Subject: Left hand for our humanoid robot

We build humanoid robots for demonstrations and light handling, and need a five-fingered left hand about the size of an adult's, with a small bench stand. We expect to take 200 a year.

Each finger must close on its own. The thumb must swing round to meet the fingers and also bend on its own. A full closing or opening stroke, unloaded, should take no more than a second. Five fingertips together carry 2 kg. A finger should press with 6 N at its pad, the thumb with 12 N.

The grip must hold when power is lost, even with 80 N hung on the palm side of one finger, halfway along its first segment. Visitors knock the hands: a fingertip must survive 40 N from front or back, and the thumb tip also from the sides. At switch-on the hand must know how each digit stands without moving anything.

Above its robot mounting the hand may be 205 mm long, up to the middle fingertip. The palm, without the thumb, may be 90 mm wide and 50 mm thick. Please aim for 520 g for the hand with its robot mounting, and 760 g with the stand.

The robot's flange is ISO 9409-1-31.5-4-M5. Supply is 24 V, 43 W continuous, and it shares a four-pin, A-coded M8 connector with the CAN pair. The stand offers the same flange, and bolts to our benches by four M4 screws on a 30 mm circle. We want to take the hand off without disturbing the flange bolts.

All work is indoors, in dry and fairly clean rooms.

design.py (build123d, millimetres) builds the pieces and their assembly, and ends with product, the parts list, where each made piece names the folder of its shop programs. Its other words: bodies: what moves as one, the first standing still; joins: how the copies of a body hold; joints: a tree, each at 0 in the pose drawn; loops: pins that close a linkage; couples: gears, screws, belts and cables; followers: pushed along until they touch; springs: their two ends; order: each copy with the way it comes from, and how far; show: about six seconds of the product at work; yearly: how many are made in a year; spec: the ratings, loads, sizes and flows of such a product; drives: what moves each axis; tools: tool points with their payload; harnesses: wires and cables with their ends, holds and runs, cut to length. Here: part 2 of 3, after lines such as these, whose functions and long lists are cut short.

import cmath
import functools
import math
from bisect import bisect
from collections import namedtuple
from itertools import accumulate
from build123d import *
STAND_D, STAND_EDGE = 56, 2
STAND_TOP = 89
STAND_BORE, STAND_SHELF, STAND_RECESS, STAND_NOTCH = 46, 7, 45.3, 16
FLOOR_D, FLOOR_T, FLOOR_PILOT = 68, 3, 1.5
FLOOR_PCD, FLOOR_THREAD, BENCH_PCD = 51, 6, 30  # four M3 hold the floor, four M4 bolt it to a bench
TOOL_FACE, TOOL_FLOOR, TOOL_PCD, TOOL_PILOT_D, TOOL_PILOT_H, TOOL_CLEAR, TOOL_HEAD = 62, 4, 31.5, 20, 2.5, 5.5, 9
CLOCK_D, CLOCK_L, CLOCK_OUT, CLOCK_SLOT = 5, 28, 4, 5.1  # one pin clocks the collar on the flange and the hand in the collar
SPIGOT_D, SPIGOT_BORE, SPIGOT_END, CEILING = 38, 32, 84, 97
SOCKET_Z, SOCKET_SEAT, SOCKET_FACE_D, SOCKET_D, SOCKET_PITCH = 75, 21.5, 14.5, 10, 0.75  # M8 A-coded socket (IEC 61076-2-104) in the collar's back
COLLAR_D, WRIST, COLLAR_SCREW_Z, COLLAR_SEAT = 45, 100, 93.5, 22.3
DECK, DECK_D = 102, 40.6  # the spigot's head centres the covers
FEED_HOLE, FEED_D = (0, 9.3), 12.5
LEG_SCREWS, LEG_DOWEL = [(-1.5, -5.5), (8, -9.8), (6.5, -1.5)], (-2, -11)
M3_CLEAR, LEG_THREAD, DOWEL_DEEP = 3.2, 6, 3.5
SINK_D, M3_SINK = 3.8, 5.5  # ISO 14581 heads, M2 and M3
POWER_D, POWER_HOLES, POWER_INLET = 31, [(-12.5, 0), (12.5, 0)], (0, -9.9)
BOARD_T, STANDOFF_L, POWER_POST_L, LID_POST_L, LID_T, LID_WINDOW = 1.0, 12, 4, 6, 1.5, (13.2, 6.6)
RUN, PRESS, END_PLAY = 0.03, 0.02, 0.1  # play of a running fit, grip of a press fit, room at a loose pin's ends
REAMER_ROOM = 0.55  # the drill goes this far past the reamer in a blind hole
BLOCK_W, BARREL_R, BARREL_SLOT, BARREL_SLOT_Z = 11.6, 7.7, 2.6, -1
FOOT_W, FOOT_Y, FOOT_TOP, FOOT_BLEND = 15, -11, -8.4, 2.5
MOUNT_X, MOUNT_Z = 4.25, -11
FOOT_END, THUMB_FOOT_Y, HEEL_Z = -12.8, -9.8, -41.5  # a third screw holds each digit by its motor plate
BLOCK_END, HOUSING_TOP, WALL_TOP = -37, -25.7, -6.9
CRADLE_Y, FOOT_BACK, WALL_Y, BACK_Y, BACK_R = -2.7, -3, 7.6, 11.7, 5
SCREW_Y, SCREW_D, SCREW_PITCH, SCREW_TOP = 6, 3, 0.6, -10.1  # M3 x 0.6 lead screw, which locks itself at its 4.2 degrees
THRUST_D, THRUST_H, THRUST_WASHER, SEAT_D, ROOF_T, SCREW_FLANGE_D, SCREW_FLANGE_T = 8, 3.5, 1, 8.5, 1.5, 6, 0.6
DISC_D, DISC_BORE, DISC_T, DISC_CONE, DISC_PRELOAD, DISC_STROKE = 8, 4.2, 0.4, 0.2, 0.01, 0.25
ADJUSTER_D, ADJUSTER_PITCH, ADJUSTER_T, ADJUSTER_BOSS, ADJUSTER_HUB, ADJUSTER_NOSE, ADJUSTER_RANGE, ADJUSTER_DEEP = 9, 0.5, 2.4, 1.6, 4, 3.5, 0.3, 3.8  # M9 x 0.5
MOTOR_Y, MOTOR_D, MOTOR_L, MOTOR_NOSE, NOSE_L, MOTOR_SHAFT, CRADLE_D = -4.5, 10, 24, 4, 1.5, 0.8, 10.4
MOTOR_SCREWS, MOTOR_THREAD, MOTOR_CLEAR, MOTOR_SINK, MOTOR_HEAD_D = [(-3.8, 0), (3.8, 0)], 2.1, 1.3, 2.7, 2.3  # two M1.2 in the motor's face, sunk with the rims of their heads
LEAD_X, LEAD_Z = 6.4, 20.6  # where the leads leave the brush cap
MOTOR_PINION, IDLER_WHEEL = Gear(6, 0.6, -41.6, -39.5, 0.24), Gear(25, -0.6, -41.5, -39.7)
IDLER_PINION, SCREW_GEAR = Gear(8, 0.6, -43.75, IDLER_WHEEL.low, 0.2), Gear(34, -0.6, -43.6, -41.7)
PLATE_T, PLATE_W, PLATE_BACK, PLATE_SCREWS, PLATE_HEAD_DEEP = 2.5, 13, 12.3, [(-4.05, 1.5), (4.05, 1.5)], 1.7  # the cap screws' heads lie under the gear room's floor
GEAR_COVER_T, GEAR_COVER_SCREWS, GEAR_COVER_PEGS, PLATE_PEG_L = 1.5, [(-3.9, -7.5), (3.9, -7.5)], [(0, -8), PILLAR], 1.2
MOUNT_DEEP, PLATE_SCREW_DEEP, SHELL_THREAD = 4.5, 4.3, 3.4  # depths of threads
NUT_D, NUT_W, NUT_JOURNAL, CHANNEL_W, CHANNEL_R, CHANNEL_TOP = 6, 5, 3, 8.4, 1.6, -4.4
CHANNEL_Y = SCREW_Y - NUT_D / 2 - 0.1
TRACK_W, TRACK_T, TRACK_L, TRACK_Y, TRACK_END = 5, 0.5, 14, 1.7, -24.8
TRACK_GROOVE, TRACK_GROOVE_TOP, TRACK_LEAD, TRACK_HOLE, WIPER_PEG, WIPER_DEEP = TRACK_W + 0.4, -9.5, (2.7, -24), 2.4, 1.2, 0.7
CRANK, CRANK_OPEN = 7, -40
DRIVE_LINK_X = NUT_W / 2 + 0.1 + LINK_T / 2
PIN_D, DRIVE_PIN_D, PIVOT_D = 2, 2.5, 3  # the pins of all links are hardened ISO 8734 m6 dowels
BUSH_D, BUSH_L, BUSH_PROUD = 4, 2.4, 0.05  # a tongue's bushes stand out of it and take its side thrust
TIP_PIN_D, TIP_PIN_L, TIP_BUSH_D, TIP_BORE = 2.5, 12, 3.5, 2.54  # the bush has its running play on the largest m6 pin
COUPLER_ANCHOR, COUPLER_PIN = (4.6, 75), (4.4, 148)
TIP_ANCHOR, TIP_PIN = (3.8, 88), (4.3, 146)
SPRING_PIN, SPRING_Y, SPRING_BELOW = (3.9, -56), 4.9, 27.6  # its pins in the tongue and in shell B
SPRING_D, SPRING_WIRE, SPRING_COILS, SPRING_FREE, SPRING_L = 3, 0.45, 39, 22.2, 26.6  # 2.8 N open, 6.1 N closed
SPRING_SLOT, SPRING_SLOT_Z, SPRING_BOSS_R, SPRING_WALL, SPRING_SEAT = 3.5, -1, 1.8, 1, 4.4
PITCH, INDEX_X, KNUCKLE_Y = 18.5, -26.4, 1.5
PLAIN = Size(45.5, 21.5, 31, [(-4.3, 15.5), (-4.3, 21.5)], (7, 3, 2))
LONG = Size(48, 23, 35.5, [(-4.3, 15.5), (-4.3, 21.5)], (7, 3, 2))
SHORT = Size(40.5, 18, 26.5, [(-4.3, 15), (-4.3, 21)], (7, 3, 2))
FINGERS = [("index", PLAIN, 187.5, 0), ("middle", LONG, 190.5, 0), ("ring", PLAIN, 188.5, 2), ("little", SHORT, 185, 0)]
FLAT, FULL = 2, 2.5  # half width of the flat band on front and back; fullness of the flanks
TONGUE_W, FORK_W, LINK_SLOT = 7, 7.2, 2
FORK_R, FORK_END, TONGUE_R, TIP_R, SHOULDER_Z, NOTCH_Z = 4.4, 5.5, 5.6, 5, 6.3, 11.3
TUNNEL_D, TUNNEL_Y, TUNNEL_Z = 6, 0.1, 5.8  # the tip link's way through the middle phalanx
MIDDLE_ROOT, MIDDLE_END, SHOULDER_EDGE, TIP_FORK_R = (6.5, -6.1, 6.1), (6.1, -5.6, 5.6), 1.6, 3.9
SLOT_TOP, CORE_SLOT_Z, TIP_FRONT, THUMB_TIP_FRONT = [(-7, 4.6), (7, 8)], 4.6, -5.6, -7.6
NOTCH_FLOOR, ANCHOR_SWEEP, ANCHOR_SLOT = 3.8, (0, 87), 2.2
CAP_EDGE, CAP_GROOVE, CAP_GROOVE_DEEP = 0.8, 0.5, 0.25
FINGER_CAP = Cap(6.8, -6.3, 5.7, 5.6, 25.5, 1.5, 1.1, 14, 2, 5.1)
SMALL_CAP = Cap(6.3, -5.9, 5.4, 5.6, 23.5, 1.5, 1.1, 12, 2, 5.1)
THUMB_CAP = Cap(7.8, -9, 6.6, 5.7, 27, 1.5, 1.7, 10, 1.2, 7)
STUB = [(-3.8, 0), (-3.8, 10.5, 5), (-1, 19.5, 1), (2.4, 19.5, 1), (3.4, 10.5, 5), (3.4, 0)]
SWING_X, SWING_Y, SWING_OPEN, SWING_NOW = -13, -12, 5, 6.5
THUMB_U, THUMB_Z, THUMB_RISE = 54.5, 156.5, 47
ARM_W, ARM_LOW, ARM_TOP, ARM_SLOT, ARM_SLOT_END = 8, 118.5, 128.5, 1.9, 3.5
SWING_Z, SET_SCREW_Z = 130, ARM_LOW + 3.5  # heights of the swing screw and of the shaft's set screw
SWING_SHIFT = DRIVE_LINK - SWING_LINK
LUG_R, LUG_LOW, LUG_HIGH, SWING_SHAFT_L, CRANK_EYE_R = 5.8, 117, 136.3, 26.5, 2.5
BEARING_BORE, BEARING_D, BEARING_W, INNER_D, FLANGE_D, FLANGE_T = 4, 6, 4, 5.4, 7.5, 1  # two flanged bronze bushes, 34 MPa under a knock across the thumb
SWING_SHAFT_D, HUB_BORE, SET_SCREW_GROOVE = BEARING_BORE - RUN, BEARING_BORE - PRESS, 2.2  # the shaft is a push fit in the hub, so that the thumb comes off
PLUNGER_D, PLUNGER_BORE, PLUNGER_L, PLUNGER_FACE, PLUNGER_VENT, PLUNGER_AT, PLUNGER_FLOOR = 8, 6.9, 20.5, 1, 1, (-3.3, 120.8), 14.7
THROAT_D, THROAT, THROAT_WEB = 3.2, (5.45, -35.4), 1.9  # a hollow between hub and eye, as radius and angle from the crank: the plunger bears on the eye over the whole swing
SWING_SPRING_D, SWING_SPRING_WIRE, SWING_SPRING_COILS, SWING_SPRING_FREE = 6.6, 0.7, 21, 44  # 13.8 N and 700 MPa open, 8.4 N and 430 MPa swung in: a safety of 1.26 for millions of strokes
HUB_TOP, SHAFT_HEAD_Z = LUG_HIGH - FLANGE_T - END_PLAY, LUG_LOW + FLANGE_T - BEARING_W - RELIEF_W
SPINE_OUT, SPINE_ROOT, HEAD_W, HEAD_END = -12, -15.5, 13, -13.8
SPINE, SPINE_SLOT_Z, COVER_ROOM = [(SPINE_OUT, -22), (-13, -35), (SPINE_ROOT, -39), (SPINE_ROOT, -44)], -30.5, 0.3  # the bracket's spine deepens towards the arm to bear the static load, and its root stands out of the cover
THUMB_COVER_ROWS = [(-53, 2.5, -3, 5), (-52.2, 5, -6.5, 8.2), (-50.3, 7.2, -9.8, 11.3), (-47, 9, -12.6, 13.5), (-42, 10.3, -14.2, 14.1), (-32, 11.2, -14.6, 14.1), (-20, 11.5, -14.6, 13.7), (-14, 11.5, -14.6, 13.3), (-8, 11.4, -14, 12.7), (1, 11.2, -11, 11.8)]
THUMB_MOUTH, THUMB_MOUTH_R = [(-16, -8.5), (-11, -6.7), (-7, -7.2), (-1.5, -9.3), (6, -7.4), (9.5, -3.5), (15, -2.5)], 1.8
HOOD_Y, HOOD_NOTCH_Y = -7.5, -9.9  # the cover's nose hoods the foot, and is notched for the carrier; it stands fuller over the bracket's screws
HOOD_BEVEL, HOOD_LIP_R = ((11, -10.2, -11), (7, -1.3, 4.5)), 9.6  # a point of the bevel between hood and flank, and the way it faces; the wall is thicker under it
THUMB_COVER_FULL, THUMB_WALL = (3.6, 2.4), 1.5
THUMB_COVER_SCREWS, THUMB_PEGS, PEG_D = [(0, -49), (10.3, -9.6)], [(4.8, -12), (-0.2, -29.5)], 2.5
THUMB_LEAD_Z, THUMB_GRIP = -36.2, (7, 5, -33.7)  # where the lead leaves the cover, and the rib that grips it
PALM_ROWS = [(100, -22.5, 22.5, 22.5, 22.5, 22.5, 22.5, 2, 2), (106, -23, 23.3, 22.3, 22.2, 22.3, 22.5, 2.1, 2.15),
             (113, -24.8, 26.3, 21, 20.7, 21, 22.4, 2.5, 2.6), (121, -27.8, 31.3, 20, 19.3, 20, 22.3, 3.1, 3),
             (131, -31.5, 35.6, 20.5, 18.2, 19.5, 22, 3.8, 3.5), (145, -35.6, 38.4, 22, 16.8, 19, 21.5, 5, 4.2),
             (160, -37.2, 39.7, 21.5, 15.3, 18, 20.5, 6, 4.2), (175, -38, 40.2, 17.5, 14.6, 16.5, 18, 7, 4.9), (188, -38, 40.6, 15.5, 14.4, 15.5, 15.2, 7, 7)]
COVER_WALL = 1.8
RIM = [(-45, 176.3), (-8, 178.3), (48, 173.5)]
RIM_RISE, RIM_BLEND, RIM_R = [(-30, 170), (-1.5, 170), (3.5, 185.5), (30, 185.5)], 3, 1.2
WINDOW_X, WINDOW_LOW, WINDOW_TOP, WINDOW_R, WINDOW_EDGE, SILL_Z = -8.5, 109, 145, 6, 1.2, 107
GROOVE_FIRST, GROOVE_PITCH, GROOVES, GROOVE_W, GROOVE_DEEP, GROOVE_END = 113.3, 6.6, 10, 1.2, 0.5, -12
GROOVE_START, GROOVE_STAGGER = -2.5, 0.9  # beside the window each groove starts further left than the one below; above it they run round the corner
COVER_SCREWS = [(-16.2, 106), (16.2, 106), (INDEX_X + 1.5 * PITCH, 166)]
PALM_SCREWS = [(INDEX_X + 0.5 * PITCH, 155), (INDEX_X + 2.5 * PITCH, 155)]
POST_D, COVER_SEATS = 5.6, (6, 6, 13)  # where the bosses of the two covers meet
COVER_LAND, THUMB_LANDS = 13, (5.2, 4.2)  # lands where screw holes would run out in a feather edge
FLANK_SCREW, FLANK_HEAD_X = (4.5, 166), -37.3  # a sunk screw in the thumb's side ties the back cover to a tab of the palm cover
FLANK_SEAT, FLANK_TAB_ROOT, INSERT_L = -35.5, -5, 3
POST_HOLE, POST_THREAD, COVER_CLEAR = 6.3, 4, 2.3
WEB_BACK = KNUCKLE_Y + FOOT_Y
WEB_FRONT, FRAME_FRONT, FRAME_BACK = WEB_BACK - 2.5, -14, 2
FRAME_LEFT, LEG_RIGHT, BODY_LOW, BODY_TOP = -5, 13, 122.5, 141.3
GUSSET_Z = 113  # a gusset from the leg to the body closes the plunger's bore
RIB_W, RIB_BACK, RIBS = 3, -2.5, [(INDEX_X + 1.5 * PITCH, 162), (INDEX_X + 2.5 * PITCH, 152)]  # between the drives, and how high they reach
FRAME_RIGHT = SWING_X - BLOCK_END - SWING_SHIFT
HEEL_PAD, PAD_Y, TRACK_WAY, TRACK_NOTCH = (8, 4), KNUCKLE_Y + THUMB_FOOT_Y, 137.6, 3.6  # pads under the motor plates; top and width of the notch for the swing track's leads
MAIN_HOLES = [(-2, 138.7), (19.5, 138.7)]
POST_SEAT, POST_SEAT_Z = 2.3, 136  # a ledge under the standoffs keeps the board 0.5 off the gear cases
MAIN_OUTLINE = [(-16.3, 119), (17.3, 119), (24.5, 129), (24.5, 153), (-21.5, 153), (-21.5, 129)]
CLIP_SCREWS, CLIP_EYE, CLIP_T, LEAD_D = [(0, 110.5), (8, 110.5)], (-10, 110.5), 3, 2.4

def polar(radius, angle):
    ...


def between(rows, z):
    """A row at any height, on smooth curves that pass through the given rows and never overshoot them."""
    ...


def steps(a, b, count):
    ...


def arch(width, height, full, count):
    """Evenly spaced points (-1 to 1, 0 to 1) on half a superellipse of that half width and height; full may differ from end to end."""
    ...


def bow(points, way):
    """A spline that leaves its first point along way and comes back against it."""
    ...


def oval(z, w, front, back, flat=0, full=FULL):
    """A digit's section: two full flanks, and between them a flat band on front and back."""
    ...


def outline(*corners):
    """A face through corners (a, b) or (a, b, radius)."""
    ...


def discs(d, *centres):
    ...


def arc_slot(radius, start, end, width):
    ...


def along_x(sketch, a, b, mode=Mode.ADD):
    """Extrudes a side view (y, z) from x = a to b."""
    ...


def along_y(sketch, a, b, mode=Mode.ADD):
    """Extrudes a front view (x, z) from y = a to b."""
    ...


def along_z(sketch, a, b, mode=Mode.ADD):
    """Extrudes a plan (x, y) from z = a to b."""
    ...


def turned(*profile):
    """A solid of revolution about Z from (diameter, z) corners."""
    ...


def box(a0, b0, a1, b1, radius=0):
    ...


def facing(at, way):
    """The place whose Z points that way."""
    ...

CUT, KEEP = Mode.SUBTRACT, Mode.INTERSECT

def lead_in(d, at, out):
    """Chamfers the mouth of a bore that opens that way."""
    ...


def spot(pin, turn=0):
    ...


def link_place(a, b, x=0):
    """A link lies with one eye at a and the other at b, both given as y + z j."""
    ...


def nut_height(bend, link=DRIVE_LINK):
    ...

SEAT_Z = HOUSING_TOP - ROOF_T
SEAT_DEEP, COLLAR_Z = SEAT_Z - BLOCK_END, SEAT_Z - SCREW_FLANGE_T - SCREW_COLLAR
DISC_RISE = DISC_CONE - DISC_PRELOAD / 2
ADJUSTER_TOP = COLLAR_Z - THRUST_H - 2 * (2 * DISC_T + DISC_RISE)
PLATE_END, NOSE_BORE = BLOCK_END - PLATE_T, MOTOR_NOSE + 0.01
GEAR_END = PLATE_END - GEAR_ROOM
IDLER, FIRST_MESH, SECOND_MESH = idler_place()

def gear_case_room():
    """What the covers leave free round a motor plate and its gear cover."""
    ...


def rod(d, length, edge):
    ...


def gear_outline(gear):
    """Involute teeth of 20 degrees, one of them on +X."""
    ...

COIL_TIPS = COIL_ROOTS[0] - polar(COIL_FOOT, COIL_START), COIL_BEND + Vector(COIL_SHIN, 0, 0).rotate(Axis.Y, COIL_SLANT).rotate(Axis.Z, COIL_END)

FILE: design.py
def phalanx(size):
    """The middle phalanx: a slotted tongue, and a fork for the tip."""
    length = size.middle
    with BuildPart() as part:
        add(Solid.make_loft([oval(-TONGUE_R - 1, *MIDDLE_ROOT, FLAT), oval(length + FORK_R + 1, *MIDDLE_END, FLAT)]))
        with BuildSketch(mode=Mode.PRIVATE) as side:
            Circle(TONGUE_R)
            add(outline((-TONGUE_R, 0), (-TONGUE_R, SHOULDER_Z - 1, 3.2), (-8, SHOULDER_Z + 3), (-8, length - 8), (-FORK_R + 1.2, length + TIP_FORK_R, 3.5), (FORK_R, length + TIP_FORK_R, 2), (8, length - 2), (8, SHOULDER_Z + 7), (TONGUE_R, SHOULDER_Z - 1), (TONGUE_R, 0)))
        along_x(side.sketch, -10, 10, KEEP)
        for s in (-1, 1):
            edge = MIDDLE_ROOT[0] - SHOULDER_EDGE
            along_y(outline((s * TONGUE_W / 2, -8), (s * TONGUE_W / 2, SHOULDER_Z), (s * edge, SHOULDER_Z), (s * (edge + 3), SHOULDER_Z + 3), (s * (edge + 3), -8)), -10, 10, CUT)
        with BuildSketch(mode=Mode.PRIVATE) as notch:
            with Locations((0, min(NOTCH_Z, length - TIP_R - FORK_W / 2) + 20)):
                SlotOverall(40, FORK_W, rotation=90)
        along_y(notch.sketch, -10, NOTCH_FLOOR, CUT)
        along_y(box(-FORK_W / 2, length - TIP_R, FORK_W / 2, length + 10, 1.6), 0, 10, CUT)
        along_x(outline(*SLOT_TOP, (7, -8), (-7, -8)), -LINK_SLOT / 2, LINK_SLOT / 2, CUT)
        along_x(box(-7, -8, 7, SPRING_SLOT_Z), -SPRING_SLOT / 2, SPRING_SLOT / 2, CUT)
        along_z(discs(TUNNEL_D, (0, TUNNEL_Y)), TUNNEL_Z, length, CUT)
        along_x(arc_slot(TIP_ANCHOR[0], *ANCHOR_SWEEP, ANCHOR_SLOT), -TONGUE_W / 2, TONGUE_W / 2, CUT)
        along_x(discs(BUSH_D), -10, 10, CUT)
        along_x(discs(PIN_D, polar(*COUPLER_PIN), polar(*SPRING_PIN)), -10, 10, CUT)
        along_x(discs(TIP_PIN_D - PRESS, (0, length)), -10, 10, CUT)
    return part.part


def make_middle_phalanx():
    return phalanx(PLAIN)


def make_long_middle_phalanx():
    return phalanx(LONG)


def make_short_middle_phalanx():
    return phalanx(SHORT)


def core(radius, front, start, pin, bore):
    """A fingertip's bone: a slotted tongue, and a stub on which the cap is bonded."""
    reach, bearing = cmath.polar(complex(front, 2))
    with BuildPart() as part:
        with BuildSketch(mode=Mode.PRIVATE) as side:
            Circle(radius)
            add(outline(polar(radius, math.degrees(bearing + math.acos(radius / reach))), (front, 2, 2), (front, start), (radius, start), (radius, 0)))
            add(outline(*STUB))
        along_x(side.sketch, -TONGUE_W / 2, TONGUE_W / 2)
        along_x(box(-10, -10, 10, CORE_SLOT_Z), -LINK_SLOT / 2, LINK_SLOT / 2, CUT)
        along_x(discs(PIN_D, polar(*pin)), -10, 10, CUT)
        along_x(discs(bore), -10, 10, CUT)
    return part.part


def make_tip_core():
    return core(TIP_R, TIP_FRONT, FINGER_CAP.start, TIP_PIN, TIP_BUSH_D)


def make_thumb_tip_core():
    return core(TONGUE_R, THUMB_TIP_FRONT, THUMB_CAP.start, COUPLER_PIN, BUSH_D)


def coil(d, wire, length):
    with BuildPart() as part:
        along_z(discs(d) - discs(d - 2 * wire), 0, length)
    return part.part


def make_return_spring():
    """An extension spring with a hook at each end, wound without initial tension."""
    eye = (SPRING_D - SPRING_WIRE) / 2
    with BuildPart() as part:
        add(coil(SPRING_D, SPRING_WIRE, SPRING_L))
        along_y(discs(SPRING_D - 2 * SPRING_WIRE, (0, eye), (0, SPRING_L - eye)), -SPRING_D, SPRING_D, CUT)  # the hooks' eyes
    return part.part


def cap_section(cap, z, inset=0):
    share = (z - cap.start - cap.bevel) / (cap.tip + 0.05 - cap.start - cap.bevel)
    wide, deep = math.sqrt(1 - share ** 5) * (1 - 0.12 * share), math.sqrt(1 - share ** 2.6)
    return cap.w * wide - inset, cap.tip_y + (cap.front - cap.tip_y) * deep + inset, cap.tip_y + (cap.back - cap.tip_y) * wide - inset


@functools.cache
def cap_skin(cap):
    rim = cap.start + cap.bevel
    with BuildPart() as part:
        heights = [rim + (cap.tip - rim) * math.sin(t) / math.sin(1.45) for t in steps(0, 1.45, 14)]
        add(Solid.make_loft([oval(z, *cap_section(cap, z)) for z in heights]))
        add(Solid.make_loft([oval(cap.start, cap.neck, *cap_section(cap, rim, CAP_EDGE)[1:]), oval(rim, *cap_section(cap, rim))]))
        grooves = []
        for k in range(cap.grooves):
            z = cap.tip - 1.6 - k * cap.pitch
            floor = Face(oval(0, *cap_section(cap, z + CAP_GROOVE, CAP_GROOVE_DEEP)))
            grooves.append(along_z(box(-10, -12, 10, cap.tip_y + 0.5) - floor, z, z + CAP_GROOVE, Mode.PRIVATE))
        add(grooves, mode=CUT)
    return part.part


def cap_room():
    with BuildPart() as part:
        along_x(outline(*STUB), -TONGUE_W / 2, TONGUE_W / 2)
    return part.part


def rubber_cap(cap):
    with BuildPart() as part:
        add(cap_skin(cap))
        add(cap_room(), mode=CUT)
    return part.part


def make_finger_cap():
    return rubber_cap(FINGER_CAP)


def make_small_cap():
    return rubber_cap(SMALL_CAP)


def make_thumb_cap():
    return rubber_cap(THUMB_CAP)


# ================================================================ thumb base
@functools.cache
def thumb_body(wall=0):
    low, high = THUMB_COVER_ROWS[0][0], THUMB_COVER_ROWS[-1][0]
    wires = []
    for t in steps(0, 1, 22):
        z = low + (high - low) * t ** 1.7
        row, above = between(THUMB_COVER_ROWS, z), between(THUMB_COVER_ROWS, z + 0.01)
        lean = math.atan((above[2] - row[2]) / 0.01)
        inset = wall * math.cos(lean)
        wires.append(oval(z + wall * math.sin(lean), row[0] - inset, row[1] + inset, row[2] - inset, 0.5, THUMB_COVER_FULL))
    return Solid.make_loft(wires)


def thumb_cover(side):
    """Half the thumb's base: pegs stand in the carrier's flanks, and two screws from behind draw the halves together."""
    with BuildPart() as inside:
        along_x(discs(4.6, *THUMB_COVER_SCREWS), -side, side * 12)
        along_x(discs(4.6, *THUMB_PEGS), side * BLOCK_W / 2, side * 12)
        along_x(discs(PEG_D - 0.2, *THUMB_PEGS), side * (CHANNEL_W / 2 + 0.3), side * 7)
        if side > 0:
            x, y, z = THUMB_GRIP
            along_y(box(BLOCK_W / 2, z - 3, 12, z + 3) - discs(LEAD_D, (x, z)) - box(0, z - 0.9, x, z + 0.9), y - 1.5, y + 1.5)
    with BuildPart() as part:
        add(thumb_body())
        with BuildSketch(mode=Mode.PRIVATE) as mouth:
            with BuildLine():
                Spline(*THUMB_MOUTH)
                Polyline(THUMB_MOUTH[-1], (20, -60), (-20, -60), THUMB_MOUTH[0])
            make_face()
        along_x(mouth.sketch, -15, 15, KEEP)
        fillet(part.faces().filter_by(GeomType.EXTRUSION)[0].edges(), THUMB_MOUTH_R)
        bevel = facing(*[(side * x, y, z) for x, y, z in HOOD_BEVEL])
        add(extrude(bevel * discs(22), 5, mode=Mode.PRIVATE), mode=CUT)
        with BuildPart(mode=CUT):
            add(thumb_body(THUMB_WALL))
            along_x(box(-20, FOOT_END, FOOT_BACK, 0) - discs(2 * HOOD_LIP_R), side * (FOOT_W / 2 + COVER_ROOM), side * 15, CUT)
            add(gear_case_room())
            along_z(box(-15, -20, 15, HOOD_Y) - box(-BLOCK_W / 2 - COVER_ROOM, HOOD_NOTCH_Y, BLOCK_W / 2 + COVER_ROOM, 0), FOOT_TOP + COVER_ROOM, 5, CUT)
            add(inside.part, mode=CUT)
        along_x(box(-20, -60, 20, 5), 0, side * 15, KEEP)
        along_x(outline((-16, SPINE_SLOT_Z), (-10, SPINE_SLOT_Z), (-5.5, -47), (-3, -54), (-16, -54)), 0, side * (ARM_W / 2 + COVER_ROOM), CUT)
        along_x(box(SPINE_OUT - COVER_ROOM, HEAD_END - COVER_ROOM, THUMB_FOOT_Y, FOOT_TOP + COVER_ROOM), 0, side * (HEAD_W / 2 + COVER_ROOM), CUT)
        if side < 0:
            along_x(discs(1.3, *THUMB_COVER_SCREWS), 0, -4, CUT)
        else:
            along_x(discs(1.9, *THUMB_COVER_SCREWS), 0, 15, CUT)
            along_x(discs(3.5, *THUMB_COVER_SCREWS), THUMB_WALL, 15, CUT)
            for (y, z), (dy, dz), land in zip(THUMB_COVER_SCREWS, ((0, -1.5), (1.5, 0)), THUMB_LANDS):
                along_x(discs(3.9, (y + dy, z + dz)), land, 15, CUT)
            along_y(box(-3, THUMB_LEAD_Z - 3.5, 8.6, THUMB_LEAD_Z + 3.5, 1.5), 6, 16, CUT)
    return part.part


def in_arm(y, z, *radius):
    """A point of the thumb knuckle's frame in the bracket's side view."""
    p = complex(THUMB_U, THUMB_Z) + complex(y, z) * spot((1, THUMB_RISE - 90))
    return p.real, p.imag, *radius


IN_ARM = Pos(0, THUMB_U, THUMB_Z) * Rot(THUMB_RISE - 90, 0, 0)
SWING_CRANK = polar(CRANK, CRANK_OPEN - SWING_OPEN)
CRANK_LOW, CRANK_TOP = SWING_Z - NUT_W / 2, SWING_Z + NUT_W / 2
THUMB_SCREWS = [(-MOUNT_X, SPINE_OUT, MOUNT_Z), (MOUNT_X, SPINE_OUT, MOUNT_Z), (0, SPINE_ROOT, HEEL_Z)]


def make_thumb_bracket():
    """Hub and crank on the swing shaft, the arm in the palm's window, and the spine that carries the thumb."""
    with BuildPart() as part:
        along_x(outline((0, ARM_LOW), (14.5, ARM_LOW, 2), in_arm(-6.5, -47), in_arm(THUMB_FOOT_Y, -47, 1.6), in_arm(THUMB_FOOT_Y, FOOT_TOP), in_arm(SPINE_OUT, FOOT_TOP),
                        *(in_arm(*p) for p in SPINE), (10, ARM_TOP + 4, 2), (10, ARM_TOP, 1.6), (0, ARM_TOP)), -ARM_W / 2, ARM_W / 2)
        along_x(outline(*[in_arm(y, z) for y, z in ((THUMB_FOOT_Y, FOOT_TOP), (SPINE_OUT, FOOT_TOP), (SPINE_OUT, HEAD_END), (THUMB_FOOT_Y, HEAD_END))]), -HEAD_W / 2, HEAD_W / 2)
        with BuildSketch(mode=Mode.PRIVATE) as crank:
            Circle(ARM_W / 2)
            add(box(0, -THROAT_WEB, CRANK, CRANK_EYE_R) + discs(2 * CRANK_EYE_R, (CRANK, 0)))
            add(discs(THROAT_D, polar(*THROAT)), mode=CUT)
        along_z(Rot(0, 0, CRANK_OPEN - SWING_OPEN) * crank.sketch, ARM_LOW, CRANK_TOP)
        along_z(discs(INNER_D), LUG_LOW + FLANGE_T, HUB_TOP)
        along_z(box(-10, -10, 10, ARM_SLOT_END), CRANK_LOW - ARM_SLOT, CRANK_LOW, CUT)
        along_z(discs(HUB_BORE), LUG_LOW, LUG_HIGH, CUT)
        lead_in(BEARING_BORE, (0, 0, LUG_LOW + FLANGE_T), (0, 0, -1))
        along_z(discs(DRIVE_PIN_D - PRESS, SWING_CRANK), LUG_LOW, LUG_HIGH, CUT)
        lead_in(DRIVE_PIN_D, (*SWING_CRANK, CRANK_TOP), (0, 0, 1))
        along_x(discs(2, (0, SET_SCREW_Z)), 0, ARM_W, CUT)  # M2
        with Locations(*[IN_ARM * facing(at, (0, -1, 0)) for at in THUMB_SCREWS]):
            add(turned((0, 0), (SINK_D, 0), (2.2, 1.1 - SINK_D / 2), (2.2, SPINE_ROOT - THUMB_FOOT_Y), (0, SPINE_ROOT - THUMB_FOOT_Y)), mode=CUT)
    return part.part


PLUNGER = [(PLUNGER_VENT, 0), (PLUNGER_D - 0.4, 0), (PLUNGER_D - RUN, 0.2), (PLUNGER_D - RUN, PLUNGER_L - 1.5), (PLUNGER_D - 0.3, PLUNGER_L), (PLUNGER_BORE, PLUNGER_L), (PLUNGER_BORE, PLUNGER_FACE), (PLUNGER_VENT, PLUNGER_FACE)]


def plunger_face(swing):
    return SWING_X - polar(CRANK, CRANK_OPEN + swing)[1] + CRANK_EYE_R


PLUNGER_X = plunger_face(SWING_NOW)
SWING_SPRING_L = PLUNGER_FLOOR - PLUNGER_X - PLUNGER_FACE


def make_swing_plunger():
    return turned(*PLUNGER)


def make_swing_spring():
    """A compression spring with closed ends, guided in the plunger."""
    return coil(SWING_SPRING_D, SWING_SPRING_WIRE, SWING_SPRING_L)


def make_thumb_cover_a():
    return thumb_cover(-1)


def make_thumb_cover_b():
    return thumb_cover(1)


# ================================================================ palm
def palm_points(z, side):
    left, right, thumb_side, hollow, little_side, back, front_full, back_full = between(PALM_ROWS, z)
    mid, half = (left + right) / 2, (right - left) / 2
    if side > 0:
        return [Vector(mid + half * u, back * v, z) for u, v in arch(half, back, back_full, 24)]
    depth = lambda u: hollow + ((thumb_side if u < 0 else little_side) - hollow) * math.sin(u * math.pi / 2) ** 2
    return [Vector(mid + half * u, -depth(u) * v, z) for u, v in arch(half, hollow, front_full, 24)]


def palm_section(z, side, wall=0):
    """Half the palm's section, or of the room that far inside it, which reaches 1 past the seam."""
    points, above = palm_points(z, side), palm_points(z + 0.1, side)
    ways = [Vector(0, side, 0), *(b - a for a, b in zip(points, points[2:])), Vector(0, -side, 0)]
    inward = [Vector(w.Y, -w.X, 0).normalized() * side for w in ways]
    points = [p + n * wall * math.hypot(1, (q - p).dot(n) / 0.1) for p, q, n in zip(points, above, inward)]
    past = Vector(0, -side, 0)
    corners = [points[-1], points[-1] + past, points[0] + past, points[0]] if wall else [points[-1], points[0]]
    return Wire([bow(points, (0, side, 0)), *(Edge.make_line(a, b) for a, b in zip(corners, corners[1:]))])


@functools.cache
def palm_body(side, wall=0):
    past = 0.5 if wall else 0
    return Solid.make_loft([palm_section(z, side, wall) for z in steps(WRIST - past, PALM_ROWS[-1][0] + past, 20)])


def above_rim():
    with BuildPart() as part:
        with BuildSketch(mode=Mode.PRIVATE) as arc:
            with BuildLine():
                ThreePointArc(*RIM)
                Polyline(RIM[2], (RIM[2][0], 200), (RIM[0][0], 200), RIM[0])
            make_face()
        along_y(arc.sketch, -30, 30)
        along_x(outline(*RIM_RISE[:2], *[(*p, RIM_BLEND) for p in RIM_RISE[2:-1]], RIM_RISE[-1], (30, 200), (-30, 200)), -50, 50, KEEP)
        fillet(part.edges().filter_by(GeomType.ELLIPSE), RIM_BLEND)
    return part.part


def palm_shell(side):
    """Half the palm's wall with its rounded rim; the front half has the thumb's window."""
    def skin_edges(low, high):
        skin = part.faces().filter_by(GeomType.BSPLINE).sort_by(Axis.Y)[-1 if side > 0 else 0]
        return skin.edges().filter_by(lambda e: abs((e @ 0.5).Y) > 0.01 and low < (e @ 0.5).Z < high)

    with BuildPart() as part:
        add(palm_body(side))
        add(above_rim(), mode=CUT)
        fillet(skin_edges(RIM_RISE[0][1], PALM_ROWS[-1][0]), RIM_R)
        if side < 0:
            along_y(box(-60, WINDOW_LOW, WINDOW_X, WINDOW_TOP, WINDOW_R), -30, 1, CUT)
            fillet(skin_edges(SILL_Z, WINDOW_TOP + 1), WINDOW_EDGE)
        add(palm_body(side, COVER_WALL), mode=CUT)
        room = gear_case_room()
        with Locations(KNUCKLES[0], KNUCKLES[-1], SWING_DRIVE):
            add(room, mode=CUT)
    return part.part


INSERTS = [(at, WEB_FRONT) for at in PALM_SCREWS] + list(zip(COVER_SCREWS, COVER_SEATS))


def flank_tab(room=0):
    (y, z), r = FLANK_SCREW, POST_D / 2 + room
    return discs(2 * r, FLANK_SCREW) + box(FLANK_TAB_ROOT, z - r, y, z + r)


def make_palm_cover():
    with BuildPart() as bosses:
        along_x(flank_tab() & box(-30, 90, -COVER_ROOM, 180), FLANK_HEAD_X, FLANK_SEAT)
        for at, seat in INSERTS:
            along_y(discs(POST_D, at), -25, seat)
        along_z(box(-30, -25, FRAME_LEFT - 0.5, -0.3), SILL_Z - COVER_WALL, SILL_Z)
        with BuildPart(mode=CUT):
            along_y(box(-50, 90, 50, 180), -30, 0)
            add(palm_body(-1, COVER_WALL / 2), mode=CUT)
    with BuildPart() as part:
        add(palm_shell(-1))
        add(bosses.part)
        along_x(flank_tab() - discs(3, FLANK_SCREW), FLANK_SEAT, FLANK_SEAT + INSERT_L)
        for at, seat in INSERTS:
            along_y(discs(3, at), seat - 3.7, seat, CUT)
        grooves = []
        for k in range(GROOVES):
            z = GROOVE_FIRST + k * GROOVE_PITCH
            band = box(GROOVE_START - k * GROOVE_STAGGER if z < WINDOW_TOP + 4 else -50, -30, 50, GROOVE_END) - Pos(0, 0, -z) * Face(palm_section(z, -1, GROOVE_DEEP))
            grooves.append(along_z(band, z - GROOVE_W / 2, z + GROOVE_W / 2, Mode.PRIVATE))
        add(grooves, mode=CUT)
    return part.part


def make_back_cover():
    """Rises behind the knuckles."""
    with BuildPart() as bosses:
        for at, seat in zip(COVER_SCREWS, COVER_SEATS):
            along_y(discs(7, at), seat, 25)
        along_x(discs(POST_D, FLANK_SCREW), FLANK_HEAD_X, FLANK_SEAT)
        add(palm_body(1, COVER_WALL / 2), mode=KEEP)
    with BuildPart() as part:
        add(palm_shell(1))
        add(bosses.part)
        for at, seat in zip(COVER_SCREWS, COVER_SEATS):
            along_y(discs(COVER_CLEAR, at), seat, 25, CUT)
            along_y(discs(4.3, at), seat + 2, 25, CUT)
        along_y(discs(4.3, *[(x + math.copysign(1.5, x), z) for x, z in COVER_SCREWS[:2]]), COVER_LAND, 25, CUT)
        along_x(flank_tab(COVER_ROOM), FLANK_SEAT, FLANK_SEAT + INSERT_L, CUT)
        with Locations(facing((FLANK_HEAD_X, *FLANK_SCREW), (-1, 0, 0))):
            CounterSinkHole(COVER_CLEAR / 2, SINK_D / 2, INSERT_L, 90)
    return part.part


FINGER_X = [INDEX_X + k * PITCH for k in range(len(FINGERS))]
KNUCKLES = [Pos(x, KNUCKLE_Y, f[2]) for x, f in zip(FINGER_X, FINGERS)]
FINGER_SCREWS = [(x + across, f[2] + z) for x, f in zip(FINGER_X, FINGERS) for across, _, z in THUMB_SCREWS]
SWING_SCREW_Y = SWING_Y + SCREW_Y
SWING_MOTOR_Y = SWING_SCREW_Y + SCREW_Y - MOTOR_Y
SWING_PLATE_SCREWS = [(SWING_SCREW_Y + SCREW_Y - y, SWING_Z - x) for x, y in PLATE_SCREWS]
SWING_HOUSING = FRAME_RIGHT + BLOCK_END - HOUSING_TOP
SWING_DRIVE = Plane((SWING_X - SWING_SHIFT, SWING_SCREW_Y + SCREW_Y, SWING_Z), (0, 0, -1), (-1, 0, 0)).location

def make_palm_frame():
    """The ribbed web for four fingers, the swing drive's housing with two lugs for the swing bushes, and the leg on the wrist spigot."""
    left, right, tops = FINGER_X[0] - 7, FINGER_X[-1] + 7, [f[2] + FOOT_TOP for f in FINGERS]
    edge = [(x + side * 7, top) for x, top in zip(FINGER_X, tops) for side in (-1, 1)]
    with BuildPart() as part:
        along_y(outline((left, tops[0], 2), *edge[1:-1], (right, tops[-1], 2), (right, 168), (right - 3.5, 139.5, 3), (FRAME_LEFT + 4, 139.5), (FRAME_LEFT + 4, 142.6), (left + 3, 142.6, 3), (left + 1.3, 170), (left, 174)), WEB_FRONT, WEB_BACK)
        along_y(outline((FRAME_LEFT, DECK), (LEG_RIGHT, DECK), (LEG_RIGHT, GUSSET_Z, 6), (FRAME_RIGHT, BODY_LOW), (FRAME_RIGHT, BODY_TOP), (FRAME_LEFT, BODY_TOP)), FRAME_FRONT, FRAME_BACK)
        along_y(box(FRAME_LEFT, BODY_TOP - 1, 0, 144), WEB_FRONT, WEB_BACK)
        along_y(box(FRAME_LEFT, POST_SEAT_Z, FRAME_RIGHT, BODY_TOP), FRAME_BACK, POST_SEAT)
        for x, top in RIBS:
            along_y(box(x - RIB_W / 2, BODY_TOP, x + RIB_W / 2, top), WEB_BACK, RIB_BACK)
        with BuildSketch(mode=Mode.PRIVATE) as pads:
            with Locations(*FINGER_SCREWS[2::3]):
                SlotOverall(*HEEL_PAD)
        along_y(pads.sketch, WEB_BACK, PAD_Y)
        with BuildSketch(mode=Mode.PRIVATE) as lug:
            add(discs(2 * LUG_R, (SWING_X, SWING_Y)))
            add(box(SWING_X, FRAME_FRONT, FRAME_LEFT + 1, SWING_Y + LUG_R))
            add(discs(BEARING_D, (SWING_X, SWING_Y)), mode=CUT)
        along_z(lug.sketch, LUG_LOW - BEARING_W + FLANGE_T, LUG_LOW)
        along_z(lug.sketch, LUG_HIGH, LUG_HIGH + BEARING_W - FLANGE_T)
        along_y(box(FRAME_LEFT - 5, SWING_Z - CHANNEL_W / 2, SWING_HOUSING, SWING_Z + CHANNEL_W / 2, CHANNEL_R), SWING_Y + CHANNEL_Y, FRAME_BACK, CUT)
        along_x(discs(CRADLE_D, (SWING_MOTOR_Y, SWING_Z)), FRAME_LEFT, FRAME_RIGHT, CUT)
        low, high, inner = SWING_Z - TRACK_GROOVE / 2, SWING_Z + TRACK_GROOVE / 2, SWING_HOUSING - TRACK_NOTCH
        along_y(outline((FRAME_LEFT, low), (SWING_HOUSING, low, CHANNEL_R), (SWING_HOUSING, TRACK_WAY, CHANNEL_R), (inner, TRACK_WAY, CHANNEL_R), (inner, high), (FRAME_LEFT, high)), SWING_Y + TRACK_Y, POST_SEAT, CUT)
        along_x(discs(SEAT_D, (SWING_SCREW_Y, SWING_Z)), FRAME_RIGHT - SEAT_DEEP, FRAME_RIGHT, CUT)
        along_x(discs(BUSH_D, (SWING_SCREW_Y, SWING_Z)), SWING_HOUSING, FRAME_RIGHT, CUT)
        along_x(discs(ADJUSTER_D, (SWING_SCREW_Y, SWING_Z)), FRAME_RIGHT - ADJUSTER_DEEP, FRAME_RIGHT, CUT)  # M9 x 0.5
        along_x(discs(PLUNGER_D, PLUNGER_AT), FRAME_LEFT, PLUNGER_FLOOR - REAMER_ROOM, CUT)
        along_x(discs(PLUNGER_D - 0.2, PLUNGER_AT), FRAME_LEFT, PLUNGER_FLOOR, CUT)
        lead_in(PLUNGER_D, (FRAME_LEFT, *PLUNGER_AT), (-1, 0, 0))
        along_x(discs(1.6, *SWING_PLATE_SCREWS), FRAME_RIGHT - PLATE_SCREW_DEEP, FRAME_RIGHT, CUT)  # M1.6
        with Locations(*[facing((x, WEB_FRONT, z), (0, -1, 0)) for x, z in FINGER_SCREWS]):
            CounterSinkHole(1.1, SINK_D / 2, 4, 90)
        along_y(discs(COVER_CLEAR, *PALM_SCREWS), WEB_FRONT, WEB_BACK, CUT)
        along_y(discs(POST_HOLE, COVER_SCREWS[2]), WEB_FRONT, WEB_BACK, CUT)
        along_y(discs(2, *MAIN_HOLES, *CLIP_SCREWS), FRAME_BACK - POST_THREAD, POST_SEAT, CUT)  # M2
        along_z(discs(3, *LEG_SCREWS), DECK, DECK + LEG_THREAD, CUT)  # M3
        along_z(discs(PIN_D + RUN, LEG_DOWEL), DECK, DECK + DOWEL_DEEP, CUT)
    return part.part


def clip_outline():
    with BuildSketch() as sketch:
        add(box(CLIP_EYE[0] - 3, CLIP_EYE[1] - 3, CLIP_SCREWS[1][0] + 3.5, CLIP_EYE[1] + 3, 2))
        add(discs(LEAD_D, CLIP_EYE), mode=CUT)
        add(box(CLIP_EYE[0] - 4, CLIP_EYE[1] - 0.7, CLIP_EYE[0], CLIP_EYE[1] + 0.7), mode=CUT)
        add(discs(2.3, *CLIP_SCREWS), mode=CUT)
    return sketch.sketch


def make_lead_clip():
    """The thumb's lead is pressed sideways into its eye."""
    with BuildPart() as part:
        along_z(clip_outline(), 0, CLIP_T)
    return part.part


def make_main_board():
    """Controller, bus transceiver and six H-bridges; its parts face the back cover."""
    with BuildPart() as part:
        along_z(outline(*[(-x, z) for x, z in MAIN_OUTLINE]), 0, BOARD_T)
        along_z(discs(2.2, *[(-x, z) for x, z in MAIN_HOLES]), 0, BOARD_T, CUT)
    return part.part


def make_wrist_board():
    """Fuse, clamp diode and the converter from 24 to 12 V; its parts face down."""
    with BuildPart() as part:
        along_z(discs(POWER_D), 0, BOARD_T)
        along_z(discs(2.2, *POWER_HOLES), 0, BOARD_T, CUT)
    return part.part


# ================================================================ wrist and stand
SPIGOT = [(0, DECK), (DECK_D - 1, DECK), (DECK_D, DECK - 0.5), (DECK_D, WRIST), (SPIGOT_D - 0.05, WRIST), (SPIGOT_D - 0.05, SPIGOT_END + 0.3), (SPIGOT_D - 0.65, SPIGOT_END),
          (SPIGOT_BORE + 0.6, SPIGOT_END), (SPIGOT_BORE, SPIGOT_END + 0.3), (SPIGOT_BORE, CEILING), (0, CEILING)]
PILOT_END, COLLAR_FLOOR, CLOCK_TOP = TOOL_FACE - TOOL_PILOT_H, TOOL_FACE + TOOL_FLOOR, TOOL_FACE - CLOCK_OUT + CLOCK_L
COLLAR = [(0, PILOT_END), (TOOL_PILOT_D - 1, PILOT_END), (TOOL_PILOT_D - RUN, PILOT_END + 0.5), (TOOL_PILOT_D - RUN, TOOL_FACE), (COLLAR_D - 1, TOOL_FACE), (COLLAR_D, TOOL_FACE + 0.5), (COLLAR_D, WRIST - 0.3), (COLLAR_D - 0.6, WRIST),
          (SPIGOT_D + 1, WRIST), (SPIGOT_D, WRIST - 0.5), (SPIGOT_D, COLLAR_FLOOR), (0, COLLAR_FLOOR)]
STAND = [(TOOL_PILOT_D, TOOL_FACE - 0.5), (TOOL_PILOT_D + 1, TOOL_FACE), (STAND_RECESS, TOOL_FACE), (STAND_RECESS, STAND_TOP - 0.3), (STAND_RECESS + 0.6, STAND_TOP), (STAND_D - 2 * STAND_EDGE, STAND_TOP),
         (STAND_D, STAND_TOP - STAND_EDGE), (STAND_D, FLOOR_T + 0.3), (STAND_D - 0.6, FLOOR_T), (STAND_BORE + 0.6, FLOOR_T), (STAND_BORE, FLOOR_T + 0.3), (STAND_BORE, TOOL_FACE - STAND_SHELF), (TOOL_PILOT_D, TOOL_FACE - STAND_SHELF)]
FLOOR = [(0, FLOOR_T + FLOOR_PILOT), (STAND_BORE - 0.9, FLOOR_T + FLOOR_PILOT), (STAND_BORE - 0.1, FLOOR_T + FLOOR_PILOT - 0.4), (STAND_BORE - 0.1, FLOOR_T), (FLOOR_D - 1, FLOOR_T), (FLOOR_D, FLOOR_T - 0.5), (FLOOR_D, 0), (0, 0)]
FLOOR_SCREWS, BENCH_HOLES, TOOL_SCREWS = ([polar(pcd / 2, a) for a in (45, 135, 225, 315)] for pcd in (FLOOR_PCD, BENCH_PCD, TOOL_PCD))
CLOCK_PIN = (0, -TOOL_PCD / 2)
RADIAL = [(0, -1, 0), (1, 0, 0), (0, 1, 0), (-1, 0, 0)]
COLLAR_SCREWS = [facing(Vector(way) * COLLAR_SEAT + (0, 0, COLLAR_SCREW_Z), way) for way in RADIAL]


def make_wrist_spigot():
    """The hand's own end: it carries the frame and houses the wrist board."""
    with BuildPart() as part:
        add(turned(*SPIGOT))
        with Locations(*COLLAR_SCREWS):
            Cylinder(1.5, 14, mode=CUT)  # M3
        along_z(discs(CLOCK_SLOT, CLOCK_PIN) + box(-CLOCK_SLOT / 2, -SPIGOT_D, CLOCK_SLOT / 2, CLOCK_PIN[1]), SPIGOT_END, CLOCK_TOP + 0.5, CUT)
        along_z(discs(FEED_D, FEED_HOLE), CEILING, DECK, CUT)
        along_z(discs(M3_CLEAR, *LEG_SCREWS), CEILING, DECK, CUT)
        along_z(discs(PIN_D, LEG_DOWEL), DECK - DOWEL_DEEP, DECK, CUT)
        along_z(discs(PIN_D - 0.2, LEG_DOWEL), DECK - DOWEL_DEEP - REAMER_ROOM, DECK, CUT)
        along_z(discs(2, *POWER_HOLES), CEILING, DECK, CUT)  # M2
    return part.part


def lid_outline():
    with BuildSketch() as sketch:
        Circle(SPIGOT_BORE / 2 - 0.2)
        with Locations(POWER_INLET):
            RectangleRounded(*LID_WINDOW, 0.4, mode=CUT)
        add(discs(CLOCK_D + 1.6, CLOCK_PIN) + discs(2.3, *POWER_HOLES), mode=CUT)
    return sketch.sketch


def make_wrist_lid():
    """Closes the spigot round the wrist board's inlet."""
    with BuildPart() as part:
        along_z(lid_outline(), 0, LID_T)
    return part.part


def make_wrist_collar():
    """Bolts to the tool flange, takes the spigot, and carries the supply socket."""
    with BuildPart() as part:
        add(turned(*COLLAR))
        with Locations(*COLLAR_SCREWS):
            add(turned((0, 1), (M3_SINK + 2, 1), (M3_CLEAR, (M3_CLEAR - M3_SINK) / 2), (M3_CLEAR, -4), (0, -4)), mode=CUT)
        along_z(discs(TOOL_CLEAR, *TOOL_SCREWS) + discs(CLOCK_D - PRESS, CLOCK_PIN), TOOL_FACE, COLLAR_FLOOR, CUT)
        along_z(discs(TOOL_HEAD, *TOOL_SCREWS), COLLAR_FLOOR, WRIST, CUT)
        along_y(discs(SOCKET_D, (0, SOCKET_Z)), 0, COLLAR_D, CUT)  # M10 x 0.75
        along_y(discs(SOCKET_FACE_D, (0, SOCKET_Z)), SOCKET_SEAT, COLLAR_D, CUT)
    return part.part


def make_stand():
    with BuildPart() as part:
        add(turned(*STAND))
        along_z(discs(5, *TOOL_SCREWS) + discs(CLOCK_D + RUN, CLOCK_PIN), TOOL_FACE - STAND_SHELF, TOOL_FACE, CUT)  # M5
        along_y(discs(STAND_NOTCH, (0, SOCKET_Z)) + box(-STAND_NOTCH / 2, SOCKET_Z, STAND_NOTCH / 2, STAND_TOP), 0, STAND_D, CUT)
        along_z(discs(3, *FLOOR_SCREWS), FLOOR_T, FLOOR_T + FLOOR_THREAD, CUT)  # M3
    return part.part


def make_stand_floor():
    with BuildPart() as part:
        add(turned(*FLOOR))
        with Locations(*[facing((x, y, 0), (0, 0, -1)) for x, y in FLOOR_SCREWS]):
            CounterSinkHole(M3_CLEAR / 2, M3_SINK / 2, counter_sink_angle=90)
        along_z(discs(4, *BENCH_HOLES), 0, FLOOR_T + FLOOR_PILOT, CUT)  # M4
    return part.part


# ================================================================ bought parts
def hexagon(across):
    with BuildSketch() as sketch:
        RegularPolygon(across / 2, 6, major_radius=False)
    return sketch.sketch


def screw(d, length, head, high, key=0):
    """A socket cap screw, a pan head with a cross (no key), or a countersunk screw (no height)."""
    crown = 0.15 if key else 0.55 * high
    top = [(head, 0), (head, high - crown), (head - 1.7 * crown, high)] if high else [(head, 0)]
    with BuildPart() as part:
        add(turned((0, -length), (0.76 * d, -length), (d, 0.12 * d - length), (d, 0 if high else (d - head) / 2), *top, (0, high)))
        recess = hexagon(key) if key else box(-0.5 * d, -0.2, 0.5 * d, 0.2) + box(-0.2, -0.5 * d, 0.2, 0.5 * d)
        along_z(recess, high - 0.45 * d, high, CUT)
    return part.part


def rimmed_screw(d, length, sink, head):
    """A countersunk screw that lies flush in that sink."""
    with BuildPart() as part:
        add(screw(d, length, sink, 0))
        along_z(discs(head), -length, 0, KEEP)
    return part.part


def make_set_screw():
    with BuildPart() as part:
        add(turned((0, 0), (2, 0), (2, -1.75), (1.5, -2), (0, -2)))
        along_z(hexagon(0.9), -0.8, 0, CUT)
    return part.part


def dowel(d, length):
    return turned(*[(across, z + length / 2) for across, z in rod(d, length, d / 10)])


def ring(bore, d, low, high):
    """A bearing's ring or an insert."""
    return turned((bore, low), (d - 0.3, low), (d, low + 0.15), (d, high - 0.15), (d - 0.3, high), (bore, high))


def make_disc_spring():
    return turned((DISC_D, 0), (DISC_D, DISC_T), (DISC_BORE, DISC_RISE + DISC_T), (DISC_BORE, DISC_RISE))


def make_thrust_seat():
    """A thrust bearing's housing washer with the caged balls on it."""
    top = THRUST_H - THRUST_WASHER
    return turned((SCREW_D + 0.2, 0), (THRUST_D, 0), (THRUST_D, THRUST_WASHER), (7, THRUST_WASHER), (7, top), (4, top), (4, THRUST_WASHER), (SCREW_D + 0.2, THRUST_WASHER))


def make_motor():
    """From its face up: pilot, can, and brush cap with the leads' outlet."""
    d = MOTOR_D
    with BuildPart() as part:
        add(turned((MOTOR_SHAFT + 0.04, 3), (MOTOR_SHAFT + 0.04, -NOSE_L), (MOTOR_NOSE, -NOSE_L), (MOTOR_NOSE, 0), (d, 0), (d, MOTOR_L - 0.4), (d - 0.8, MOTOR_L), (0, MOTOR_L), (0, 3)))
        along_z(box(0, -1.5, LEAD_X + 1.3, 1.5, 1), LEAD_Z, LEAD_Z + 2.8)
        along_z(discs(1.2, *MOTOR_SCREWS), 0, MOTOR_THREAD, CUT)  # M1.2
    return part.part


def make_motor_shaft():
    """With the pinion that the motor's maker presses on."""
    with BuildPart() as part:
        along_z(discs(MOTOR_SHAFT), MOTOR_PINION.low, BLOCK_END + 2.9)
        along_z(gear_outline(MOTOR_PINION), MOTOR_PINION.low, MOTOR_PINION.high)
    return part.part


def make_position_track():
    """Resistive and collector foil, bonded shut all round on a spacer, with three leads potted at one end."""
    with BuildPart() as part:
        along_x(box(TRACK_Y, TRACK_END, TRACK_Y + TRACK_T, TRACK_END + TRACK_L), -TRACK_W / 2, TRACK_W / 2)
        along_x(box(TRACK_Y, TRACK_END, TRACK_LEAD[0] + 0.4, TRACK_END + 1.6), -TRACK_W / 2, TRACK_W / 2)
    return part.part


def make_wiper():
    """A carrier with a peg, and the sprung tongue as it presses the two foils together; it carries no current."""
    top, tip = -NUT_D / 2, TRACK_Y + TRACK_T - SCREW_Y
    with BuildPart() as part:
        along_y(discs(WIPER_PEG - 0.05), top, top + WIPER_DEEP - END_PLAY)
        along_x(outline((top, -1.2), (top, 1.2), (top - 0.35, 1.2), (tip, 0), (tip + 0.15, -0.4), (tip + 0.15, 0), (top - 0.35, 0.8), (top - 0.35, -1.2)), -1.3, 1.3)
    return part.part


def post_thread(length):
    return min(length - 0.5, 5)


def standoff(length):
    with BuildPart() as part:
        along_z(hexagon(4), 0, length)
        along_z(discs(2), -3, 0)
        along_z(discs(2), length - post_thread(length), length, CUT)
    return part.part


def make_supply_socket():
    with BuildPart() as part:
        add(turned((0, -6), (10, -6), (10, 0), (8, 0), (8, 10), (5.8, 10), (5.8, 3), (0, 3)))
        along_z(hexagon(12) - discs(7), 0, 3)
        along_z(discs(1, *[polar(1.75, a) for a in (45, 135, 225, 315)]), -9, 9)
    return part.part


# ================================================================ places
PLACES, BODIES, JOINS, JOINTS, LOOPS, COUPLES, SPRINGS, DRIVES, TOOLS, LOADS = {}, {"palm": []}, [], [], [], [], [], [], [], []
ACROSS = Plane.YZ.location  # turns a pin's Z into the hinge's X


def put(piece, body, place):
    """Notes one more copy of a piece, and gives its name."""
    PLACES.setdefault(piece, []).append(place)
    BODIES.setdefault(body, []).append(name := f"{piece}-{len(PLACES[piece])}")
    return name


def point(place, x=0, y=0, z=0):
    return [round(v, 4) for v in (place * Pos(x, y, z)).position]


def way(place, x=0, y=0, z=0):
    return [round(v, 6) for v in (place * Pos(x, y, z)).position - place.position]


def step(copies, direction=None, travel=15):
    return {"put": copies if isinstance(copies, list) else [copies], **({"from": direction, "travel": travel} if direction else {})}


def hinge(name, on, moves, place, axis=(1, 0, 0), **more):
    JOINTS.append({"name": name, "type": "hinge", "on": on, "moves": moves, "at": point(place), "axis": way(place, *axis), **more})


def cross_pin(piece, length, body, place, at, tight=None):
    name = put(piece, body, place * Pos(-length / 2, *at) * ACROSS)
    if tight:
        JOINS.append([name, tight, "press"])  # the tip pin is pressed; a 2 mm dowel is driven m6 into H7, and is shut in by the cheeks beside it at every bend
    return name


def gear_on(piece, body, base, at, mesh):
    return put(piece, body, base * Pos(*at, 0) * Rot(0, 0, mesh))


def drive(name, fixed, housing, base, lead_side):
    """Motor, two spur stages in their case, and the lead screw on its sprung thrust bearing: gives the motor's two parts and the steps that fit them."""
    spindle, idler, rotor, above, below = f"{name} screw", f"{name} idler", f"{name} motor", way(base, z=1), way(base, z=-1)
    screw_axis = base * Pos(0, SCREW_Y, 0)
    bush_copy, adjuster = put("Screw bush", fixed, screw_axis * Pos(0, 0, SEAT_Z - SCREW_FLANGE_T)), put("Thrust adjuster", fixed, screw_axis)
    lead_screw, gear = (gear_on(piece, spindle, base, (0, SCREW_Y), SECOND_MESH + 180 / SCREW_GEAR.teeth) for piece in ("Lead screw", "Screw gear"))
    seat = screw_axis * Pos(0, 0, COLLAR_Z - THRUST_H)
    bearing = [put("Thrust bearing seat", fixed, seat), put("Thrust bearing runner", spindle, seat)]
    lower, upper = screw_axis * Pos(0, 0, ADJUSTER_TOP), seat * Rot(180, 0, 0)
    springs = [put("Disc spring", fixed, end * Pos(0, 0, k * DISC_T)) for end, k in ((lower, 0), (lower, 1), (upper, 1), (upper, 0))]
    plate, cover = put("Motor plate", fixed, base), put("Gear cover", fixed, base * Pos(0, 0, GEAR_END - GEAR_COVER_T))
    plate_bush, cover_bush = put("Idler bush", fixed, base * Pos(*IDLER, PLATE_END)), put("Idler bush", fixed, base * Pos(*IDLER, GEAR_END) * Rot(180, 0, 0))
    screws = [put("Plate screw", fixed, base * facing((x, y, PLATE_END + PLATE_HEAD_DEEP), (0, 0, -1))) for x, y in PLATE_SCREWS]
    cover_screws = [put("Gear cover screw", fixed, base * facing((x, y, GEAR_END - GEAR_COVER_T), (0, 0, -1))) for x, y in GEAR_COVER_SCREWS]
    face = base * Pos(0, MOTOR_Y, BLOCK_END) * Rot(0, 0, 90 - 90 * lead_side)
    motor, shaft = put("Motor", fixed, face), gear_on("Motor shaft", rotor, base, (0, MOTOR_Y), FIRST_MESH)
    motor_screws = [put("Motor screw", fixed, face * facing((x, y, -PLATE_T), (0, 0, -1))) for x, y in MOTOR_SCREWS]
    wheel, pinion = gear_on("Idler wheel", idler, base, IDLER, FIRST_MESH), gear_on("Idler pinion", idler, base, IDLER, SECOND_MESH)
    JOINS.extend([[bush_copy, housing, "press"], [wheel, pinion, "press"], [plate_bush, plate, "press"], [cover_bush, cover, "press"]])
    hinge(spindle, fixed, spindle, seat, (0, 0, 1))
    hinge(idler, fixed, idler, base * Pos(*IDLER, PLATE_END), (0, 0, 1))
    hinge(rotor, fixed, rotor, face, (0, 0, 1))
    COUPLES.append({"follows": spindle, "drive": f"{name} nut", "ratio": -360 / SCREW_PITCH, "between": [lead_screw, BODIES[f"{name} nut"][0]]})
    COUPLES.append({"follows": idler, "drive": spindle, "ratio": -SCREW_GEAR.teeth / IDLER_PINION.teeth, "between": [pinion, gear]})
    COUPLES.append({"follows": rotor, "drive": idler, "ratio": -IDLER_WHEEL.teeth / MOTOR_PINION.teeth, "between": [shaft, wheel]})
    LEADS[name]["motor"] = {"on": motor, "by": "lead", "at": point(face, LEAD_X, 0, LEAD_Z), "out": below, "row": way(face, y=1), "pitch": 0.9}
    return [motor, shaft], [step(bush_copy, below), {"group": spindle, "steps": [step(lead_screw), step(bearing, below, 20)]}, step(f"@{spindle}", below, 35),
                            {"group": f"{name} adjuster", "steps": [step(adjuster), *(step(spring, above) for spring in springs)]}, step(f"@{name} adjuster", below),
                            {"group": rotor, "steps": [step([motor, shaft]), {"group": f"{name} plate", "steps": [step(plate), step(plate_bush, below)]}, step(f"@{name} plate", below), step(motor_screws, below)]}, step(f"@{rotor}", below, 35), step(screws, below),
                            {"group": idler, "steps": [step(pinion), step(wheel, above)]}, step(f"@{idler}", below), step(gear, below),
                            {"group": f"{name} gear cover", "steps": [step(cover), step(cover_bush, above)]}, step(f"@{name} gear cover", below), step(cover_screws, below)]


LEADS = {}


def position_track(name, fixed, housing, base, lead_side):
    """Stuck into its groove; its leads are threaded out through the wall before their plug goes on."""
    track = put("Position track", fixed, base)
    JOINS.append([track, housing, "glue"])
    LEADS[name] = {"track": {"on": track, "by": "lead", "at": point(base, lead_side * TRACK_W / 2, *TRACK_LEAD), "out": way(base, x=lead_side), "row": way(base, z=1), "pitch": 0.6}}
    return step(track, way(base, y=1))


def nut_and_links(name, fixed, lever, base, bend, piece, length):
    """The nut with its wiper, and the pair of links from its journals to the crank: gives the step that puts them together."""
    height, crank = nut_height(bend, length), spot((CRANK, CRANK_OPEN), bend)
    centre = base * Pos(0, SCREW_Y, height)
    nut, wiper = put("Drive nut", f"{name} nut", centre * Rot(0, 90, 0)), put("Wiper", f"{name} nut", centre)
    links = [put(piece, f"{name} links", base * link_place(complex(SCREW_Y, height), crank, side * DRIVE_LINK_X)) for side in (-1, 1)]
    JOINS.append([wiper, nut, "glue"])
    JOINTS.append({"name": f"{name} nut", "type": "slide", "on": fixed, "moves": f"{name} nut", "at": point(centre), "axis": way(base, z=1)})
    hinge(f"{name} links", f"{name} nut", f"{name} links", centre)
    LOOPS.append({"between": [f"{name} links", lever], "at": point(base, 0, crank.real, crank.imag), "axis": way(base, x=1)})
    return {"group": f"{name} nut", "steps": [step(nut), step(wiper, way(base, y=-1)), step(links[0], way(base, x=-1)), step(links[1], way(base, x=1))]}


def knuckle_spring(fixed, lever, base, bend):
    place = base * ACROSS * Pos(COIL_TIPS[0]) * Rot(0, 0, bend / 2) * Pos(-COIL_TIPS[0])
    name = put("Knuckle spring", fixed, place)
    SPRINGS.append({"copy": name, "from": [fixed, point(place, *COIL_TIPS[0])], "to": [lever, point(place, *COIL_TIPS[1])]})
    return name


def tongue_bushes(piece, body, place, tongue):
    """Presses one in from each side."""
    pair = [put(piece, body, place * facing((side * (TONGUE_W / 2 + BUSH_PROUD), 0, 0), (-side, 0, 0))) for side in (-1, 1)]
    JOINS.extend([name, tongue, "press"] for name in pair)
    return [step(name, way(place, x=side)) for name, side in zip(pair, (-1, 1))]
